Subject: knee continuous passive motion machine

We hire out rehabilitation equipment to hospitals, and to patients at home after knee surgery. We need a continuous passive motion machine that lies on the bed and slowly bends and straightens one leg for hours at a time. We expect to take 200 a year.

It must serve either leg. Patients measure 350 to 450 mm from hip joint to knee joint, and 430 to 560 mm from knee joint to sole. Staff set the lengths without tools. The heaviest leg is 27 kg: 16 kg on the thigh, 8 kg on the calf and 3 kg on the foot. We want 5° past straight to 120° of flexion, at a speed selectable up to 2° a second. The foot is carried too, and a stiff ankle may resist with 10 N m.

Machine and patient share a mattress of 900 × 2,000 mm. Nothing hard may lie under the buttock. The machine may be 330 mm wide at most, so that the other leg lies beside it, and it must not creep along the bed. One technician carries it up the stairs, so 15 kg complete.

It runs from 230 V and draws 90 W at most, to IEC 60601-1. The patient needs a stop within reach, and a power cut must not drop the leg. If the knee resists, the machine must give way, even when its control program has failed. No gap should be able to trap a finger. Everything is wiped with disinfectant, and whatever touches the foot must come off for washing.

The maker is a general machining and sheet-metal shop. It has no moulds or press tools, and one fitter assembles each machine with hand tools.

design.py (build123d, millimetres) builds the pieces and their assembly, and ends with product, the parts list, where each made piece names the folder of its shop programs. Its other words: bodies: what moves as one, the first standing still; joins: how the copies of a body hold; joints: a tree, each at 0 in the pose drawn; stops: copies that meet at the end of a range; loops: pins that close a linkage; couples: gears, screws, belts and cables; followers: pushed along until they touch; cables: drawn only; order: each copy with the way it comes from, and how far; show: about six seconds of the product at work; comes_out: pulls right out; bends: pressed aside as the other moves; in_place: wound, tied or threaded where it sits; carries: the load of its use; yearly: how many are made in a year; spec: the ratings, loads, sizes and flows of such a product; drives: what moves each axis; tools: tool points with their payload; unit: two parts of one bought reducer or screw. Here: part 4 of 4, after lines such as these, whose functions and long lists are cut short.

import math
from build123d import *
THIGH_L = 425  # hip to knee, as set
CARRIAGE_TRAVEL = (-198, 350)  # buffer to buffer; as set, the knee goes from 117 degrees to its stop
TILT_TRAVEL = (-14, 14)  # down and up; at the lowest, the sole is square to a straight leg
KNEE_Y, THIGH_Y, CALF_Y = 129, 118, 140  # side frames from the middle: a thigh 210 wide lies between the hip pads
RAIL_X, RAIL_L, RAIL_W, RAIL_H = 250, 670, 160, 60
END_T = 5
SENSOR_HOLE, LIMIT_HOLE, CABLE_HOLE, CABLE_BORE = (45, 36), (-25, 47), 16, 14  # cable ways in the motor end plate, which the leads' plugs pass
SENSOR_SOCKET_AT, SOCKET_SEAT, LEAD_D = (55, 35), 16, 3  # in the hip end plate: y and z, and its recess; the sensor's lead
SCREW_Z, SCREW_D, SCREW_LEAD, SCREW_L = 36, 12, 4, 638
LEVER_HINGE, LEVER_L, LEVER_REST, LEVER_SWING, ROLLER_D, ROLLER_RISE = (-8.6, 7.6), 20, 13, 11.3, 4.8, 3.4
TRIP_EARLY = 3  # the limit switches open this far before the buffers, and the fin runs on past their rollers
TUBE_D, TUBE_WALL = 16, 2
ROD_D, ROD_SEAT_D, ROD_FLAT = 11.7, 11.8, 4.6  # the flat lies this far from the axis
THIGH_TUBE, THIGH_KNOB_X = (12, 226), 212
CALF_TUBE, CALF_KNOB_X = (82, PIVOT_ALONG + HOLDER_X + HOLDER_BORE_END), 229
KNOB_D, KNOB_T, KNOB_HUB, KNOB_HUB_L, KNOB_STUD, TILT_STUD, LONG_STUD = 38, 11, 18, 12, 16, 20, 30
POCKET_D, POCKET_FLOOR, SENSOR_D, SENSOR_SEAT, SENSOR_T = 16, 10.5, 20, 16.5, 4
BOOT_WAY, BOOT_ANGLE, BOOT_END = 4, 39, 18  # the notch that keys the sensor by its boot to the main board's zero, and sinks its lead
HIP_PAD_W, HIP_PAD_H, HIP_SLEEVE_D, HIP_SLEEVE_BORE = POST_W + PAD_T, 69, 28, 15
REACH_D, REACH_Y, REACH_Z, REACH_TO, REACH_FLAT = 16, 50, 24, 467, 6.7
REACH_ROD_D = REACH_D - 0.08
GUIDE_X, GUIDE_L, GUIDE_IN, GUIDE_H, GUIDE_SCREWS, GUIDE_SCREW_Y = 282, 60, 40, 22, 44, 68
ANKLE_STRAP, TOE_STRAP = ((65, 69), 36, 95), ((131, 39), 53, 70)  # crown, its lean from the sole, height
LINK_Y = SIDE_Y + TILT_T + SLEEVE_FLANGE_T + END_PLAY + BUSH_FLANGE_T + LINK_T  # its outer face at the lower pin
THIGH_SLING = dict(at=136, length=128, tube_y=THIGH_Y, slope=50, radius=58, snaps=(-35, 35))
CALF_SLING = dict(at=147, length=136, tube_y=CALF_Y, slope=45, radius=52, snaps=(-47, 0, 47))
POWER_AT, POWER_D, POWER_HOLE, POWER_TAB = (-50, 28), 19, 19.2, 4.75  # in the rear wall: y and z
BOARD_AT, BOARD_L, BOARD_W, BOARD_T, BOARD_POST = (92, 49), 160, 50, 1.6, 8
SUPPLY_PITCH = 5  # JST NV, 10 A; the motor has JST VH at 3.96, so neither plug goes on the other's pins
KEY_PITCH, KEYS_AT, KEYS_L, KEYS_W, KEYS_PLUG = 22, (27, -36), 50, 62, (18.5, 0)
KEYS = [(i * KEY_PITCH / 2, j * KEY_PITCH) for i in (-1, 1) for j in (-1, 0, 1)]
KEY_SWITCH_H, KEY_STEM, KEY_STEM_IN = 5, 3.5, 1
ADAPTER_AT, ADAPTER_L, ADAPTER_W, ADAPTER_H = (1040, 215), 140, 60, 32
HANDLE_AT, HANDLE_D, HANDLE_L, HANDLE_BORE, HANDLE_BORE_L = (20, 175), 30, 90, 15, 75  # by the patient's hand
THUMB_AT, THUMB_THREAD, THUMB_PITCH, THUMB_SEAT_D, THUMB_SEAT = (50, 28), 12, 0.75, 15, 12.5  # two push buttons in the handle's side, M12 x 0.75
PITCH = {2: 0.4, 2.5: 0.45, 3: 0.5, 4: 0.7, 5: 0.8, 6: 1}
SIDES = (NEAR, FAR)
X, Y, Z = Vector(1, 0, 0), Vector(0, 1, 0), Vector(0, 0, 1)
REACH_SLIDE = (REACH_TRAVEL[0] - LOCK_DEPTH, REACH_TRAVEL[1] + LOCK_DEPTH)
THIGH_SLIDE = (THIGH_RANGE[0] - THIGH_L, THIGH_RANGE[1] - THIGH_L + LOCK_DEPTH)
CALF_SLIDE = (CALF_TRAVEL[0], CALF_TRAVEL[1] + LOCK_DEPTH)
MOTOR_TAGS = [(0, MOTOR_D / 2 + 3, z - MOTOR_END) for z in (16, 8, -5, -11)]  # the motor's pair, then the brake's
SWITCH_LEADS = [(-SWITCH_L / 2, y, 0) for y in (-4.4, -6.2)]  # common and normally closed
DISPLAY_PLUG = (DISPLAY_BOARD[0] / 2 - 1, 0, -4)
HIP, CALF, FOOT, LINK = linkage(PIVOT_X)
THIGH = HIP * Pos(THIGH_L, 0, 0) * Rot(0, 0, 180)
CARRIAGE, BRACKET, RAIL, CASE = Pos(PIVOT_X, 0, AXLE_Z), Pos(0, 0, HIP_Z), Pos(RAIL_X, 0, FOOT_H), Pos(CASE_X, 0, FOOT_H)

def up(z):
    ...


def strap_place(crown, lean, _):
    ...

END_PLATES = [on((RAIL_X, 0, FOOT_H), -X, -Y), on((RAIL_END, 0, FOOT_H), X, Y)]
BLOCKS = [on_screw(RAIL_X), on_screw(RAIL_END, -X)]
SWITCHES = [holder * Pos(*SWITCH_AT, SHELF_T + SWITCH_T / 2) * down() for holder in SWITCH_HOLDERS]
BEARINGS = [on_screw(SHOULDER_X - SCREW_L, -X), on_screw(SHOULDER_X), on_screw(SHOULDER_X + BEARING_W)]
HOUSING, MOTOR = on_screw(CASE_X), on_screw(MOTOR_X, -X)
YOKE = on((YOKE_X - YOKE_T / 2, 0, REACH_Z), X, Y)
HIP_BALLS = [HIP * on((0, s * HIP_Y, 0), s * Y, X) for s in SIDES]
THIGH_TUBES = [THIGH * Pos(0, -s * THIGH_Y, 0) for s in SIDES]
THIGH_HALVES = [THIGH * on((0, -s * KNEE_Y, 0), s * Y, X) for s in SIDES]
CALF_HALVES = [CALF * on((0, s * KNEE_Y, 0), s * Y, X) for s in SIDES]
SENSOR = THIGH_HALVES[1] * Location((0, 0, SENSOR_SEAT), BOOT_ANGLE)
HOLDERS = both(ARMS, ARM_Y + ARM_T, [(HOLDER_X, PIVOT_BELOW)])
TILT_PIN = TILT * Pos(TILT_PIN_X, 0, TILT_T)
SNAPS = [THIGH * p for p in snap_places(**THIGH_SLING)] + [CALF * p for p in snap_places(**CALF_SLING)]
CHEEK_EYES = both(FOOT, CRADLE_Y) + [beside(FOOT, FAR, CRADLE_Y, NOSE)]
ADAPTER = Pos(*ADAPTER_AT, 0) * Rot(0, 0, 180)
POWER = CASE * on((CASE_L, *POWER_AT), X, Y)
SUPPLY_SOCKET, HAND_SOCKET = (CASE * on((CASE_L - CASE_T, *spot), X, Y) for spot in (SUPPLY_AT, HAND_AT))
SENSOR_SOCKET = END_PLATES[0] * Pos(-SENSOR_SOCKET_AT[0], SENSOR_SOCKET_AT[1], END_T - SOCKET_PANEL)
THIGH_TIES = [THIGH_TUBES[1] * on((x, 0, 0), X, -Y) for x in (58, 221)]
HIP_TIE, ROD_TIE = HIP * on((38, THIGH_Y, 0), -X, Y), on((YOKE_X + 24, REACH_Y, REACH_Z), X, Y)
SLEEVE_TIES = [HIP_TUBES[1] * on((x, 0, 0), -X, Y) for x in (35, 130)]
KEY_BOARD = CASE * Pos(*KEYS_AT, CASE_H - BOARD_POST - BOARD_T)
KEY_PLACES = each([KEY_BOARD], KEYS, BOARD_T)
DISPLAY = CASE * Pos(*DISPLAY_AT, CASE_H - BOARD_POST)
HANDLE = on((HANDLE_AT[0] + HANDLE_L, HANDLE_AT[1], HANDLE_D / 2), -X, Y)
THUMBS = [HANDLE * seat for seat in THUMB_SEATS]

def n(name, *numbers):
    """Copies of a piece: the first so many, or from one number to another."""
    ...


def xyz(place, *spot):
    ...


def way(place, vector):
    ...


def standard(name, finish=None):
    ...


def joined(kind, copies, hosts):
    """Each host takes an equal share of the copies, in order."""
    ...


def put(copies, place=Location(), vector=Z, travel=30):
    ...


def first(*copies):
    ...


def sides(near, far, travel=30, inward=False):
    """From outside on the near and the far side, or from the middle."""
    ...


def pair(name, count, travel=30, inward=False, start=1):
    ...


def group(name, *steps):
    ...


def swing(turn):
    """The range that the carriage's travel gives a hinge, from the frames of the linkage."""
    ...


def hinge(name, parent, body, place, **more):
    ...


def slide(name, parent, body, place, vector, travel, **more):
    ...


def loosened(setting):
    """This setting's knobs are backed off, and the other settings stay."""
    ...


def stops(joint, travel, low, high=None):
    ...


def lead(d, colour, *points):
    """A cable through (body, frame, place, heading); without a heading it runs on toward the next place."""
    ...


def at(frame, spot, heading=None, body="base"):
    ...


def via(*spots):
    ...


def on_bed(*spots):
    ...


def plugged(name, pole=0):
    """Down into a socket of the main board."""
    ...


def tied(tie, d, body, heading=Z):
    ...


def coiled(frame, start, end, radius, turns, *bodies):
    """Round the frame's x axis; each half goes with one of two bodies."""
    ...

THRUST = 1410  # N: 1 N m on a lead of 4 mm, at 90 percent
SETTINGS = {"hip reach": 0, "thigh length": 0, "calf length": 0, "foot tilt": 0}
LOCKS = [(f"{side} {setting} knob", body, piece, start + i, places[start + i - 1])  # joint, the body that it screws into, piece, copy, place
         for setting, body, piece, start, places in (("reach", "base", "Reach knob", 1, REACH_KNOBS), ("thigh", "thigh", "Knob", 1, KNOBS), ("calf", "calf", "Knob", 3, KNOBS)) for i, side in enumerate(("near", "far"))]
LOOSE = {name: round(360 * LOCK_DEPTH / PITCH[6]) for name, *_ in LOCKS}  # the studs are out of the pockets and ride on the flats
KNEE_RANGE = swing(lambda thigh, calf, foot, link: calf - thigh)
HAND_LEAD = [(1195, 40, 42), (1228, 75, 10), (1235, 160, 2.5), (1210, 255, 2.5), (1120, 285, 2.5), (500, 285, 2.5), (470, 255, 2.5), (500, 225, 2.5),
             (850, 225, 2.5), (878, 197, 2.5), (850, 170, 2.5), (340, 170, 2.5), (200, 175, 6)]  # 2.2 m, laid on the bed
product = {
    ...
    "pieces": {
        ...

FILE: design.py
        **{name: standard(size) for name, size in {
            "End plate screw": "ISO10642 M4x16", "Block screw": "ISO10642 M4x12", "Holder screw": "ISO10642 M6x20", "Switch screw": "ISO4762 M2x10", "Housing screw": "ISO4762 M4x12",
            "Motor screw": "ISO4762 M4x50", "Fin screw": "ISO4762 M4x12", "Shoe screw": "ISO4762 M4x25", "Display screw": "ISO7380 M2.5x6", "Board screw": "ISO7380 M3x6", "Tray screw": "ISO7380 M4x6",
            "Guide screw": "ISO7380 M6x12", "Cross foot screw": "ISO7380 M6x16", "Hub screw": "ISO4026 M4x6", "Tilt nut": "ISO4032 M6", "Ball nut washer": "DIN137 M4", "Pivot washer": "ISO7089 M6",
            "Fin dowel": "ISO2338 4x12", "Holder dowel": "ISO2338 5x16", "Stop dowel": "ISO2338 6x12", "Cover nut": "CLINCH M3", "Foot nut": "CLINCH M6", "Cheek nut": "CLINCH M6",
            "Setting screw": "ISO7380 M4x12", "Setting washer": "ISO7089 M4", "Board standoff": "STANDOFF M3x8", "Display standoff": "STANDOFF M2.5x8"}.items()},
    },
    "bodies": {
        "base": ["Rail-1"],
        "screw": ["Ball screw-1", "Floating inner ring-1", "Circlip-1", *n("Fixed inner ring", 2), "Bearing spacer-1", "Bearing nut-1", "Screw hub-1", "Coupling spider-1", "Motor hub-1", *n("Hub screw", 2), "Motor shaft-1"],
        "carriage": ["Carriage core-1", "Carriage hood-1", "Near side plate-1", "Far side plate-1", *n("Side plate screw", 4), *n("Flush screw", 2), *n("Shoe", 4), *n("Shoe screw", 8), *n("Arm bolt", 2),
                     "Drive block-1", "Fin dowel-1", *n("Fin screw", 2), "Ball nut-1", *n("Ball nut screw", 4), *n("Ball nut washer", 4), "Tilt bracket-1", *n("Tilt bracket screw", 2)],
        "hip bracket": ["Hip yoke-1", "Yoke pad-1", *n("Reach rod", 2), *n("Reach pin", 2), *n("Hip tube", 2), *n("Hip sleeve", 2), *n("Hip tube pin", 4), *n("Hip post", 2), *n("Hip pad", 4),
                        *n("Hip eye", 2), *n("Eye screw", 8), *n("Hip bush", 2), *n("Sleeve cable tie", 2), "Rod cable tie-1", *n("Rubber foot", 2)],
        "thigh rods": [*n("Thigh rod", 2), *n("Hip ball", 2), *n("Hip axle", 2), *n("Hip screw", 2), *n("Hip pin", 2), "Hip cable tie-1"],
        "thigh": [*n("Thigh tube", 2), "Thigh band-1", *n("Knob boss", 2), *n("Thigh knee half", 2), *n("Thigh pin", 2), *n("Knee bush", 4), *n("Stop dowel", 4), *n("Knee cap", 2), "Knee sensor-1", *n("Thigh cable tie", 2),
                  "Thigh sling-1", *[copy for part in ("cap", "socket", "stud", "post") for copy in n(f"Snap {part}", 4)]],
        "calf rods": [*n("Calf rod", 2), *n("Calf knee half", 2), *n("Calf pin", 2), *n("Knee axle", 2), *n("Knee screw", 2), *n("Axle set screw", 2), "Sensor magnet-1"],
        "calf": [*n("Calf tube", 2), *n("Knob boss", 3, 4), "Near tube holder-1", "Far tube holder-1", *n("Holder pin", 2), *n("Holder screw", 4), *n("Holder dowel", 4),
                 "Near arm-1", "Far arm-1", *n("Arm bush", 4), "Tie bar-1", *n("Tie screw", 2), *n("Tie flange screw", 4),
                 "Calf sling-1", *[copy for part in ("cap", "socket", "stud", "post") for copy in n(f"Snap {part}", 5, 10)]],
        "foot": ["Foot cradle-1", *n("Cheek nut", 3), *n("Pivot washer", 3), *n("Ankle bolt", 3), "Foot liner-1", *n("Liner binding", 2), *n("Liner loop", 2), "Ankle strap-1", "Toe strap-1"],
        "tilt pin": ["Tilt sleeve-1", "Tilt nut-1", "Pivot washer-4", "Tilt knob-1", "Tilt knob stud-1"],
        "link": ["Ankle link-1", *n("Link bush", 2)],
        **{name: [f"{piece}-{i}", f"{piece} stud-{i}"] for name, _, piece, i, _ in LOCKS},
        "flexion lever": ["Limit lever-1"],
        "extension lever": ["Limit lever-2"],
        "stop button": ["Stop button-1"],
        "run button": ["Run button-1"],
        "straighten button": ["Straighten button-1"],
        "power button": ["Power button-1"],
        **{f"key {i}": [f"Key plunger-{i}", f"Key cap-{i}"] for i in range(1, len(KEYS) + 1)},
    },
    "joins": [
        *joined("glue", n("Slot seal", 2), ["Rail-1"]),
        *joined("press", n("Cable bush", 2), ["Motor end plate-1"]),  # they hold by ribs
        *joined("glue", n("Buffer", 2), n("Bearing block", 2)),
        *joined("press", ["Floating inner ring-1", *n("Fixed inner ring", 2)], ["Ball screw-1"]),  # the journals are k5, and drawn at their plain size
        *joined("press", n("Fin dowel", 1), ["Drive block-1"]),
        *joined("press", n("Hip bush", 2), n("Hip eye", 2)),  # all bushes and spring pins are sold oversize, and drawn as fitted
        *joined("press", n("Reach pin", 2), n("Reach rod", 2)),
        *joined("press", n("Reach pin", 2), ["Hip yoke-1"]),
        *joined("press", n("Hip tube pin", 4), n("Hip tube", 2)),
        *joined("press", n("Hip tube pin", 4), ["Hip post-1", "Hip yoke-1", "Hip post-2", "Hip yoke-1"]),
        *joined("press", n("Hip sleeve", 2), n("Hip tube", 2)),
        *joined("glue", n("Hip pad", 4), 2 * n("Hip post", 2)),
        *joined("glue", n("Rubber foot", 2), n("Hip post", 2)),
        ["Yoke pad-1", "Hip yoke-1", "glue"],
        *joined("glue", n("Rubber foot", 3, 4), ["Tray-1"]),
        *joined("glue", n("Cross foot pad", 4), n("Cross foot", 2)),
        *joined("press", n("Stop dowel", 4), n("Thigh knee half", 2)),
        *joined("press", n("Hip pin", 2), n("Thigh rod", 2)),
        *joined("press", n("Hip pin", 2), n("Hip ball", 2)),
        *joined("weld", n("Knob boss", 4), n("Thigh tube", 2) + n("Calf tube", 2)),
        *joined("weld", n("Thigh tube", 2), ["Thigh band-1"]),
        *joined("press", n("Knee bush", 4), n("Thigh knee half", 2)),
        *joined("press", n("Knee cap", 2), n("Thigh knee half", 2)),
        *joined("press", n("Thigh pin", 2), n("Thigh knee half", 2)),
        *joined("press", n("Thigh pin", 2), n("Thigh tube", 2)),
        *joined("press", n("Calf pin", 2), n("Calf knee half", 2)),
        *joined("press", n("Calf pin", 2), n("Calf rod", 2)),
        *joined("glue", n("Sensor magnet", 1), ["Knee axle-2"]),
        *joined("press", n("Holder pin", 2), ["Near tube holder-1", "Far tube holder-1"]),
        *joined("press", n("Holder pin", 2), n("Calf tube", 2)),
        *joined("press", n("Holder dowel", 4), ["Near arm-1", "Far arm-1"]),
        *joined("press", n("Arm bush", 4), ["Near arm-1", "Far arm-1"]),
        *joined("press", n("Link bush", 2), ["Ankle link-1"]),
        *joined("press", n("Cheek nut", 3), ["Foot cradle-1"]),  # nuts and standoffs in sheet are self-clinching: the sheet flows into their grooves
        *joined("sew", ["Ankle strap-1", "Toe strap-1"], ["Foot liner-1"]),  # only the far ends are sewn; the near ones close by hook and loop
        *joined("sew", n("Liner binding", 2), ["Foot liner-1"]),
        *joined("sew", n("Liner loop", 2), ["Foot liner-1"]),  # their tails close by hook and loop, so that the boot comes off for washing
        *joined("press", n("Foot nut", 2), ["Rail-1"]),
        *joined("press", [*n("Cover nut", 5), *n("Board standoff", 6)], ["Tray-1"]),
        *joined("press", [*n("Board standoff", 7, 10), *n("Display standoff", 4)], ["Cover-1"]),
        *joined("solder", n("Key switch", 6), ["Key board-1"]),
        *joined("press", n("Key cap", 6), n("Key plunger", 6)),
        *joined("tie", n("Thigh cable tie", 2), ["Thigh tube-2"]),
        *joined("tie", n("Sleeve cable tie", 2), ["Hip sleeve-2"]),
        ["Hip cable tie-1", "Thigh rod-2", "tie"],
        ["Rod cable tie-1", "Reach rod-2", "tie"],
        ["Knee sensor-1", "Thigh knee half-2", "glue"],
        *joined("glue", ["Pane-1", *n("Key pad", 6)], ["Overlay-1"]),
        ["Overlay-1", "Cover-1", "glue"],
    ],
    "joints": [
        slide("carriage", "base", "carriage", CARRIAGE, X, CARRIAGE_TRAVEL, after=SETTINGS),
        {"name": "screw", "type": "hinge", "on": "base", "moves": "screw", "at": xyz(BEARINGS[1]), "axis": [1, 0, 0]},
        slide("hip reach", "base", "hip bracket", Pos(GUIDE_X, 0, REACH_Z), X, REACH_SLIDE, after=loosened("reach"), holds_by=["Reach knob stud-1", "Reach rod-1"]),
        hinge("hip", "hip bracket", "thigh rods", HIP, range=swing(lambda thigh, calf, foot, link: thigh), after=SETTINGS),
        slide("thigh length", "thigh rods", "thigh", HIP * Pos(THIGH_L - THIGH_KNOB_X, 0, 0), X, THIGH_SLIDE, after=loosened("thigh"), holds_by=["Knob stud-1", "Thigh rod-1"]),
        hinge("knee", "thigh", "calf rods", CALF, range=KNEE_RANGE, after=SETTINGS),
        slide("calf length", "calf rods", "calf", CALF * Pos(CALF_KNOB_X, 0, 0), X, CALF_SLIDE, after=loosened("calf"), holds_by=["Knob stud-3", "Calf rod-1"]),
        hinge("ankle", "calf", "foot", FOOT, range=swing(lambda thigh, calf, foot, link: foot - calf), after=SETTINGS),
        slide("foot tilt", "carriage", "tilt pin", TILT_PIN, -Y, TILT_TRAVEL, after=loosened("tilt"), holds_by=["Tilt sleeve-1", "Tilt bracket-1"]),  # its knob is eased first
        hinge("link", "tilt pin", "link", LINK * Pos(0, LINK_Y, 0), range=swing(lambda thigh, calf, foot, link: link), after=SETTINGS),
        *[{"name": name, "type": "screw", "on": body, "moves": name, "at": xyz(place), "axis": way(place, Z), "pitch": PITCH[6], "range": [0, 360 * (KNOB_STUD if piece == "Knob" else LONG_STUD) / PITCH[6]], "comes_out": True}
          for name, body, piece, _, place in LOCKS],
        *[{"name": f"{end} limit", "type": "hinge", "on": "base", "moves": f"{end} lever", "at": xyz(switch, *LEVER_HINGE, 0), "axis": way(switch, -Z), "range": [0, LEVER_SWING]} for end, switch in zip(("flexion", "extension"), SWITCHES)],
        slide("stop button", "base", "stop button", HANDLE * up(HANDLE_L), -Z, (0, 3)),
        *[slide(name, "base", name, place, -Z, (0, 1.5)) for name, place in zip(("run button", "straighten button"), THUMBS)],
        slide("power switch", "base", "power button", POWER, -Z, (0, 2.5)),
        *[slide(f"key {i}", "base", f"key {i}", key * up(KEY_SWITCH_H), -Z, (0, 0.25)) for i, key in enumerate(KEY_PLACES, 1)],
    ],
    "loops": [
        {"between": ["calf", "carriage"], "at": xyz(CARRIAGE), "axis": [0, 1, 0]},
        {"between": ["link", "foot"], "at": xyz(CHEEK_EYES[2]), "axis": [0, 1, 0]},
    ],
    "couples": [{"follows": "screw", "drive": "carriage", "ratio": -360 / SCREW_LEAD, "between": ["Ball screw-1", "Ball nut-1"], "unit": True}],  # it is the screw that drives the carriage
    "followers": [
        {"joint": "flexion limit", "between": ["Limit lever-1", "Drive block-1"], "toward": -1},
        {"joint": "extension limit", "between": ["Limit lever-2", "Drive block-1"], "toward": -1},
    ],
    "stops": [
        *stops("carriage", CARRIAGE_TRAVEL, ["Drive block-1", "Buffer-1"], ["Ball nut-1", "Buffer-2"]),
        {"joint": "knee", "at": KNEE_RANGE[1], "between": ["Stop dowel-1", "Calf knee half-1"]},
        *stops("hip reach", REACH_SLIDE, ["Reach knob stud-1", "Reach rod-1"]),
        *stops("thigh length", THIGH_SLIDE, ["Knob stud-1", "Thigh rod-1"]),
        *stops("calf length", CALF_SLIDE, ["Knob stud-3", "Calf rod-1"]),
        *stops("foot tilt", TILT_TRAVEL, ["Tilt knob stud-1", "Tilt bracket-1"]),
    ],
    "bends": [[seal, "Drive block-1"] for seal in n("Slot seal", 2)],
    "drives": [{"joint": "carriage", "by": ["Gearbox-1", "Motor shaft-1"], "rated": THRUST, "peak": round(THRUST * 2.8 / 2.5), "speed": 20, "brake": True}],  # the peak is the bridge's 2.8 A
    "tools": [{"on": "Foot cradle-1", "at": xyz(FOOT), "payload_kg": 3}, {"on": "Calf sling-1", "at": xyz(CALF, CALF_SLING["at"], 0, 0), "payload_kg": 8}, {"on": "Thigh sling-1", "at": xyz(THIGH, THIGH_SLING["at"], 0, 0), "payload_kg": 16}],
    "carries": [{"on": ["Thigh sling-1"], "newtons": 160}, {"on": ["Calf sling-1"], "newtons": 80}, {"on": ["Foot cradle-1"], "newtons": 30}],
    # Mains ends at the adapter, which is the medical isolation barrier; nothing in the machine is above 24 V.
    # 24 V, 3.75 A, from the adapter: two-pin plug, power switch, main board, 3 A fuse, stop relay. Behind the relay is the DRV8874 bridge (motor 2.5 A, two leads).
    # The bridge's current is held to the lower of two limits: the force set on the keys, and a wired ceiling that follows the knee's angle and just lifts the heaviest leg.
    #   Toward flexion that is 2.8 A past straight, 1.13 A at 20 degrees, 0.63 A at 90 and 0.56 A from 100 on; toward extension 0.56 A, and up to 1 A in the last 8 degrees.
    #   The motor takes 0.25 A idle and gives 630 N for each ampere more. The controller reads the current within 1 ms and reverses on load;
    #   if it does not, 87 percent of the limit trips the relay within 0.2 s, in either direction.
    # The brake (0.25 A, two leads; without current it holds) is fed through the stop button, apart from the bridge, and is switched off with the relay.
    # 5 V, 0.5 A, from the board's converter: controller, watchdog, comparators, latch, display (four cores), key board (three leads), knee sensor (four cores, plugged in at the hip end).
    # The hand control has five cores: two for the stop button, and three for the run button (start; stop; start again the other way) and the straighten button (runs while held).
    # The relay's coil current runs through the stop button's break contact and a transistor, which a latch holds on. The latch is cleared by the stop button,
    #   the watchdog, the controller, a bridge fault, an overload, a knee speed above 3 degrees a second on the sensor's second channel, and by the limit ahead: the rail's switch (two leads each), or the sensor's second channel
    #   beyond 5 degrees past straight or 120 degrees of flexion, each set by a trimmer. The limit behind has no say, so the carriage can leave it.
    #   A pulled or broken sensor lead reads as fully bent: it bars flexion, and the leg can still be straightened, with the least force and at a tenth of the motor's speed, since the speed limit is then blind.
    # The display's and the keys' leads are 250 mm long or more, so that the cover can be laid beside the tray.
    "cables": [
        lead(4, "black", at(ADAPTER, (-ADAPTER_L / 2 - 20, 0, ADAPTER_H / 2), -X), *on_bed((1175, 200, 6), (1202, 150, 4), (1204, 95, 24), (1182, 65, 47)), at(SUPPLY_SOCKET, (0, 0, 40), -Z), at(SUPPLY_SOCKET, (0, 0, 21), -Z)),
        lead(2, "red", at(SUPPLY_SOCKET, (-1.5, 0, -10), -Z), *via((160, 52, 48), (130, 20, 51), (126, -10, 51), (126, -25, 38), (136, -42, 29)), at(POWER, (POWER_TAB, 0, -37), Z)),
        lead(2, "red", at(POWER, (0, 0, -37), -Z), *via((132, -46, 28), (121, -25, 38), (121, -10, 51), (124, 20, 51), (146, 56, 38)), *plugged("supply", SUPPLY_PITCH / 2)),
        lead(2, "black", at(SUPPLY_SOCKET, (1.5, 0, -10), -Z), *via((168, 68, 40), (156, 72, 35)), *plugged("supply", -SUPPLY_PITCH / 2)),
        *[lead(d, colour, at(MOTOR, tag, -X), *plugged(name, pole)) for tag, (d, colour, name, pole) in zip(MOTOR_TAGS, [(2, "red", "motor", -2), (2, "black", "motor", 2), (1.5, "white", "brake", -1.25), (1.5, "blue", "brake", 1.25)])],
        lead(3, "grey", at(DISPLAY, DISPLAY_PLUG, X), *via((72, 56, 50), (115, 70, 52), (155, 70, 53), (168, 56, 54), (150, 42, 55), (115, 38, 48), (90, 32, 38)), *plugged("display")),
        *[lead(1.2, colour, at(KEY_BOARD, (KEYS_PLUG[0] + 6, KEYS_PLUG[1] - 2 * i, BOARD_T + 2), X),
               *via(*[(x + i, y - i, z + i) for x, y, z in ((80, -42, 48), (108, -52, 34), (110, -66, 14), (80, -64, 10), (64, -42, 28), (62, -14, 50), (63, 12, 50))]), *plugged("keys", 2.5 * i))
          for i, colour in zip((-1, 0, 1), ("red", "yellow", "black"))],

        lead(4, "grey", at(HAND_SOCKET, (0, 0, -10), -Z), *via((162, 44, 38), (136, 62, 38)), *plugged("hand")),
        lead(5, "grey", at(HAND_SOCKET, (0, 0, 21), Z), at(HAND_SOCKET, (0, 0, 40), Z), *on_bed(*HAND_LEAD), at(HANDLE, (0, 0, -24), Z), at(HANDLE, (0, 0, HANDLE_L - HANDLE_BORE_L), Z)),
        *[lead(1, "brown", at(HANDLE, (s, 1, HANDLE_L - HANDLE_BORE_L), Z), *[at(HANDLE, (3 * s, 5.5, z), Z) for z in THUMB_AT[::-1]], at(HANDLE, (4 * s, 0, HANDLE_L - 26), Z)) for s in SIDES],
        *[lead(1, "white", at(HANDLE, (s, -1, HANDLE_L - HANDLE_BORE_L), Z), at(HANDLE, (1.5 * s, 5, THUMB_AT[1] - 7), Z), at(thumb, (2.5 * s, 0, -16), X)) for thumb in THUMBS for s in SIDES],
        *[lead(1.2, "orange", at(SWITCHES[0], tag, -X), *[at(RAIL, *point) for point in (((-1.5, 30, 49 + s), Y), ((10, 36, 47 + s), X), ((RAIL_L - 40, 42, 38 + s), X))],
               *[at(END_PLATES[1], (SENSOR_HOLE[0] - 3, SENSOR_HOLE[1] + s, depth), Z) for depth in (0, END_T)], *via((28, 45, 38 + s), (70, 58, 38 + s)), *plugged("hip", 1.25 * s)) for s, tag in zip(SIDES, SWITCH_LEADS)],
        *[lead(1.2, "orange", at(SWITCHES[1], tag, -X), *[at(END_PLATES[1], (LIMIT_HOLE[0] - s + 1, LIMIT_HOLE[1] + 1.5, depth), Z) for depth in (0, END_T)],
               *via((22, -22 - s, 45), (30 + s, 0, 45.5), (34 + s, 35, 41), (62 + s, 60, 34)), *plugged("foot", 1.25 * s)) for s, tag in zip(SIDES, SWITCH_LEADS)],
        # The sensor's lead keeps to the frame's outer side, away from the leg, and is coiled round both sliding rods, so that none of it lies on the bed.
        lead(LEAD_D, "black", at(SENSOR, (BOOT_END, 0, SENSOR_T / 2), X, "thigh"), *[at(THIGH_TUBES[1], spot, None, "thigh") for spot in ((22, 6, -17), (33, 0, -14), (44, -8.5, -7.5))], tied(THIGH_TIES[0], TUBE_D, "thigh"),
             *[at(THIGH_TUBES[1], (THIGH_SLING["at"] + s * THIGH_SLING["length"] / 2, -11.2, 0), X, "thigh") for s in SIDES], tied(THIGH_TIES[1], TUBE_D, "thigh"),
             *coiled(HIP * Pos(0, THIGH_Y, 0), 194, 46, 9.7, 5, "thigh", "thigh rods"), tied(HIP_TIE, ROD_D, "thigh rods"), at(HIP, (27, THIGH_Y + 14, -6), None, "thigh rods"),
             *[at(BRACKET, spot, None, "hip bracket") for spot in ((26, 146, -8), (12, 150, -40), (12, 143, -70))], *[tied(tie, HIP_SLEEVE_D, "hip bracket", -Z) for tie in SLEEVE_TIES],
             *[at(YOKE, (y, 0, z), None, "hip bracket") for y, z in ((138, 28), (124, 38), (85, 34), (66, 32.5))], tied(ROD_TIE, REACH_ROD_D, "hip bracket"),
             at(Pos(0, REACH_Y, REACH_Z), (189, 8.2, 7), None, "hip bracket"), *coiled(Pos(0, REACH_Y, REACH_Z), 190, 238, 12, 4, "hip bracket", "base"), *on_bed((238, 66, 24), (232, 78, 38), (214, 80, 46), (198, 73, 47), (196, 60, 45)),
             at(SENSOR_SOCKET, (0, 0, 40), -Z), at(SENSOR_SOCKET, (0, 0, 21), -Z)),
        lead(LEAD_D, "black", at(SENSOR_SOCKET, (0, 0, -10), -Z), at(RAIL, (RAIL_L - 40, 49, SENSOR_HOLE[1]), X), *[at(END_PLATES[1], (SENSOR_HOLE[0] + 2, SENSOR_HOLE[1], depth), Z) for depth in (0, END_T + 3)],
             *via((35, 60, 35)), *plugged("sensor")),
    ],
    "order": [
        group("drive block", first("Drive block-1"), put("Fin dowel-1")),
        *[group(f"end block {i}", first(f"Bearing block-{i}"), put(f"Buffer-{i}", block)) for i, block in enumerate(BLOCKS, 1)],
        *[group(f"limit switch {i}", first(f"Switch holder-{i}"), put([f"Limit switch-{i}", f"Limit lever-{i}"]), put(n("Switch screw", 2 * i - 1, 2 * i))) for i in (1, 2)],
        group("hip end", first("Hip end plate-1"), put("Sensor socket-1", vector=X), put("Socket nut-3", vector=-X), put("@end block 1", vector=X), put(n("Block screw", 4), vector=-X),
              put("@limit switch 1"), put("Setting washer-1", vector=-X), put("Setting screw-1", vector=-X)),
        group("carriage", first("Carriage core-1"), put(n("Shoe", 4), vector=-Z), put(n("Shoe screw", 8), vector=-Z)),
        group("drive", first("Ball screw-1", "Ball nut-1"), put("@drive block", vector=-X, travel=310), put(n("Ball nut washer", 4), vector=X), put(n("Ball nut screw", 4), vector=X),
              put(["Floating inner ring-1", "Floating outer ring-1"], vector=-X), put("Circlip-1", vector=-X),
              put("@end block 2", vector=X, travel=90), *[put([f"Fixed inner ring-{i}", f"Fixed outer ring-{i}"], vector=X, travel=50) for i in (1, 2)],
              put("Motor end plate-1", vector=X, travel=40), put(n("Block screw", 5, 8), vector=X), put(n("Cable bush", 2), vector=X), put("Bearing spacer-1", vector=X), put("Bearing nut-1", vector=X),
              put("@limit switch 2"), put("Setting washer-2", vector=X), put("Setting screw-2", vector=X),
              put("@carriage"), put(n("Fin screw", 2), travel=60), put("Carriage hood-1", vector=-Y, travel=130),
              *sides(["Near side plate-1"], ["Far side plate-1"]), *pair("Side plate screw", 4), *pair("Flush screw", 2)),
        group("motor", first("Gearbox-1", "Motor-1", "Motor brake-1", "Motor shaft-1"), put(["Motor hub-1", "Coupling spider-1", "Screw hub-1"], vector=-X), put("Hub screw-2"),
              put("Motor housing-1", vector=-X, travel=60), put(n("Motor screw", 4), vector=-X, travel=65)),
        group("tray", first("Tray-1"), put(n("Board standoff", 6), vector=-Z), *pair("Cover nut", 4, 10, inward=True), put("Cover nut-5", vector=-Z, travel=10),
              put(["Power switch-1", "Power button-1"], vector=X, travel=50), put("Power switch nut-1", vector=-X, travel=40),
              put(["Supply socket-1", "Hand switch socket-1"], vector=-X), put(n("Socket nut", 2), vector=X), put(n("Rubber foot", 3, 4), vector=-Z)),
        group("key board", first("Key board-1"), *[put([f"Key switch-{i}", f"Key plunger-{i}"]) for i in range(1, 7)], put(n("Key cap", 6))),
        group("cover", first("Cover-1"), put([*n("Board standoff", 7, 10), *n("Display standoff", 4)]), put("Overlay-1"), put("Pane-1", vector=-Z, travel=60), put(n("Key pad", 6)),
              put("@key board", vector=-Z, travel=60), put(n("Board screw", 7, 10), vector=-Z), put("Display-1", vector=-Z, travel=60), put(n("Display screw", 4), vector=-Z)),
        *[group(f"hip eye {i}", first(f"Hip eye-{i}"), put(f"Hip bush-{i}", ball, -Z)) for i, ball in enumerate(HIP_BALLS, 1)],
        group("hip bracket", first("Hip yoke-1"), put(n("Reach rod", 2), vector=X), put(n("Reach pin", 2), vector=-Z), put(n("Hip tube", 2), vector=-X), put(n("Hip sleeve", 2), vector=-X, travel=170),
              put(n("Hip post", 2), vector=-X, travel=40), put(n("Hip tube pin", 4), vector=-Z), *sides(["@hip eye 1"], ["@hip eye 2"]), *pair("Eye screw", 8),
              put("Yoke pad-1"), *pair("Hip pad", 2, inward=True), put(n("Hip pad", 3, 4), vector=-X), put(n("Rubber foot", 2), vector=-Z)),
        *[group(f"thigh rod {i}", first(f"Hip ball-{i}"), put(f"Thigh rod-{i}", HIP, X), put(f"Hip pin-{i}", ball, Y)) for i, ball in enumerate(HIP_BALLS, 1)],
        *[group(f"thigh half {i}", first(f"Thigh knee half-{i}"), put(f"Knee bush-{2 * i - 1}", half, -Z), put(f"Knee bush-{2 * i}", half), put(n("Stop dowel", 2 * i - 1, 2 * i), half, -Z)) for i, half in enumerate(THIGH_HALVES, 1)],
        group("thigh", first("Thigh band-1"), put(n("Thigh tube", 2), THIGH), put(n("Knob boss", 2), THIGH, -Z),
              *[step for i in (1, 2) for step in (put(f"@thigh half {i}", THIGH, -X), put(f"Thigh pin-{i}", THIGH_HALVES[i - 1]), put(f"@thigh rod {i}", THIGH, X, 70), put([f"Knob-{i}", f"Knob stud-{i}"], THIGH, -Z))]),
        *[group(f"calf rod {i}", first(f"Calf knee half-{i}"), put(f"Calf rod-{i}", CALF, X, 40), put(f"Calf pin-{i}", half, -Z)) for i, half in enumerate(CALF_HALVES, 1)],
        *[group(f"calf tube {i}", first(f"Calf tube-{i}"), put(f"Knob boss-{i + 2}", CALF, -Z), put(f"{side} tube holder-1", CALF, X, 40), put(f"Holder pin-{i}", holder, -Z),
                put(f"@calf rod {i}", CALF, -X, 300), put([f"Knob-{i + 2}", f"Knob stud-{i + 2}"], CALF, -Z)) for i, (side, holder) in enumerate(zip(("Near", "Far"), HOLDERS), 1)],
        *[group(f"arm {i}", first(f"{side} arm-1"), put(n("Arm bush", 2 * i - 1, 2 * i), holder, -Z), put(n("Holder dowel", 2 * i - 1, 2 * i), holder)) for i, (side, holder) in enumerate(zip(("Near", "Far"), HOLDERS), 1)],
        group("cradle", first("Foot cradle-1"), *sides(["Cheek nut-1"], n("Cheek nut", 2, 3), inward=True)),
        group("calf", first("Tie bar-1"), *sides(["@arm 1"], ["@arm 2"]), *pair("Tie screw", 2), *pair("Tie flange screw", 4), put("@cradle", FOOT, X, 120), put(n("Pivot washer", 2), FOOT, Z), *pair("Ankle bolt", 2)),
        group("link", first("Ankle link-1"), put(n("Link bush", 2), vector=-Y)),
        group("tilt bracket", first("Tilt bracket-1"), put("Tilt nut-1", vector=-Y)),
        group("liner", first("Foot liner-1"), *pair("Liner binding", 2), put("Ankle strap-1", strap_place(*ANKLE_STRAP), travel=100), put("Toe strap-1", strap_place(*TOE_STRAP), travel=100)),
        group("hand switch", first("Switch handle-1"), put("Handle gland-1", HANDLE, -Z), put(["Stop switch-1", "Stop button-1"], HANDLE, travel=40),
              put(["Thumb switch-1", "Run button-1"]), put(["Thumb switch-2", "Straighten button-1"])),
        first("Rail-1"), {"put": n("Foot nut", 2), "path": [[0, 0, 3], [30, 0, 0]]}, put("Slot seal-1"), put("Slot seal-2"), put(n("Rod guide", 2), vector=-X, travel=70), put(n("Guide screw", 2), vector=-Z),
        put(n("Cross foot", 2), vector=-Z), put(n("Cross foot screw", 4), vector=-Z), put(n("Cross foot pad", 4), vector=-Z),
        put("@drive", vector=X, travel=RAIL_L + 10), put(n("End plate screw", 5, 8), vector=X), put("@hip end", vector=-X, travel=45), put(n("End plate screw", 4), vector=-X),
        put("@motor", vector=X), put(n("Housing screw", 2), vector=X), put("Hub screw-1"),
        put("@tray", vector=X, travel=200), put(n("Tray screw", 4), vector=X, travel=10), put("Main board-1", travel=60), put(n("Board screw", 6)),
        put("@cover", travel=70), *pair("Cover screw", 4), put("Cover screw-5"),
        put("@hip bracket", vector=-X, travel=230), *sides(["Reach knob-1", "Reach knob stud-1"], ["Reach knob-2", "Reach knob stud-2"]),
        put("@thigh", travel=60), *pair("Hip axle", 2, 50), *pair("Hip screw", 2, inward=True),
        put("@calf", travel=80), *pair("Arm bolt", 2), *sides(["@calf tube 1"], ["@calf tube 2"]), *pair("Holder screw", 4, inward=True),
        *pair("Knee axle", 2, 45, inward=True), *pair("Knee screw", 2), put(n("Axle set screw", 2), CALF, -X),
        put("Sensor magnet-1", vector=-Y), put("Knee sensor-1", vector=-Y), *pair("Knee cap", 2, inward=True),
        put("@tilt bracket", vector=Y), put(n("Tilt bracket screw", 2), vector=Y, travel=40), put(["Tilt sleeve-1", "Pivot washer-3"], vector=Y), {"put": ["@link"], "path": [[0, 15, 0], [-60, 0, -20], [0, 80, 0]]},
        put(["Ankle bolt-3", "Pivot washer-4"], vector=Y, travel=18), put(["Tilt knob-1", "Tilt knob stud-1"], vector=Y),
        {"put": n("Liner loop", 2), "in_place": "threaded"}, put("@liner", FOOT, X, 260),  # the loops are sewn to the liner beforehand
        {"put": ["Thigh sling-1", "Calf sling-1"], "in_place": "wound"},  # their press studs are set in the flat beforehand, and only snapped shut here
        *[put([f"Snap {part}-{i}" for part in ("cap", "socket", "stud", "post")], snap, travel=60) for i, snap in enumerate(SNAPS, 1)],
        {"put": [*n("Thigh cable tie", 2), "Hip cable tie-1", *n("Sleeve cable tie", 2), "Rod cable tie-1"], "in_place": "tied"},
        put("Sensor plug-1", vector=-X), put(["Supply plug-1", "Hand switch plug-1"], vector=X), put("@hand switch"), put("Power supply-1"),
    ],
    "show": [
        {"move": {"carriage": CARRIAGE_TRAVEL[0] + TRIP_EARLY, **SETTINGS}, "seconds": 1.1},
        {"move": {"carriage": CARRIAGE_TRAVEL[1] - TRIP_EARLY, **SETTINGS}, "seconds": 2.4},
        {"move": {"carriage": 0, **SETTINGS}, "seconds": 1.6},
        {"move": {"carriage": 0, **SETTINGS, **LOOSE}, "seconds": 0.4},
        {"move": {"carriage": 0, "hip reach": 30, "thigh length": -60, "calf length": 40, "foot tilt": 12}, "seconds": 0.7},
        {"move": {"carriage": 0, **SETTINGS}, "seconds": 0.7},
        {"move": {"carriage": 0, **SETTINGS, **dict.fromkeys(LOOSE, 0)}, "seconds": 0.4},
    ],
    "spec": {
        "grams": 13700,
        "volts": 230,
        "watts": 90,
        "work": [{"drive": "carriage", "by": "motor", "out": "carriage", "travel": CARRIAGE_TRAVEL[1] - CARRIAGE_TRAVEL[0], "newtons": 1000, "rated": THRUST}],  # to lift the longest, heaviest leg from straight
    },
}
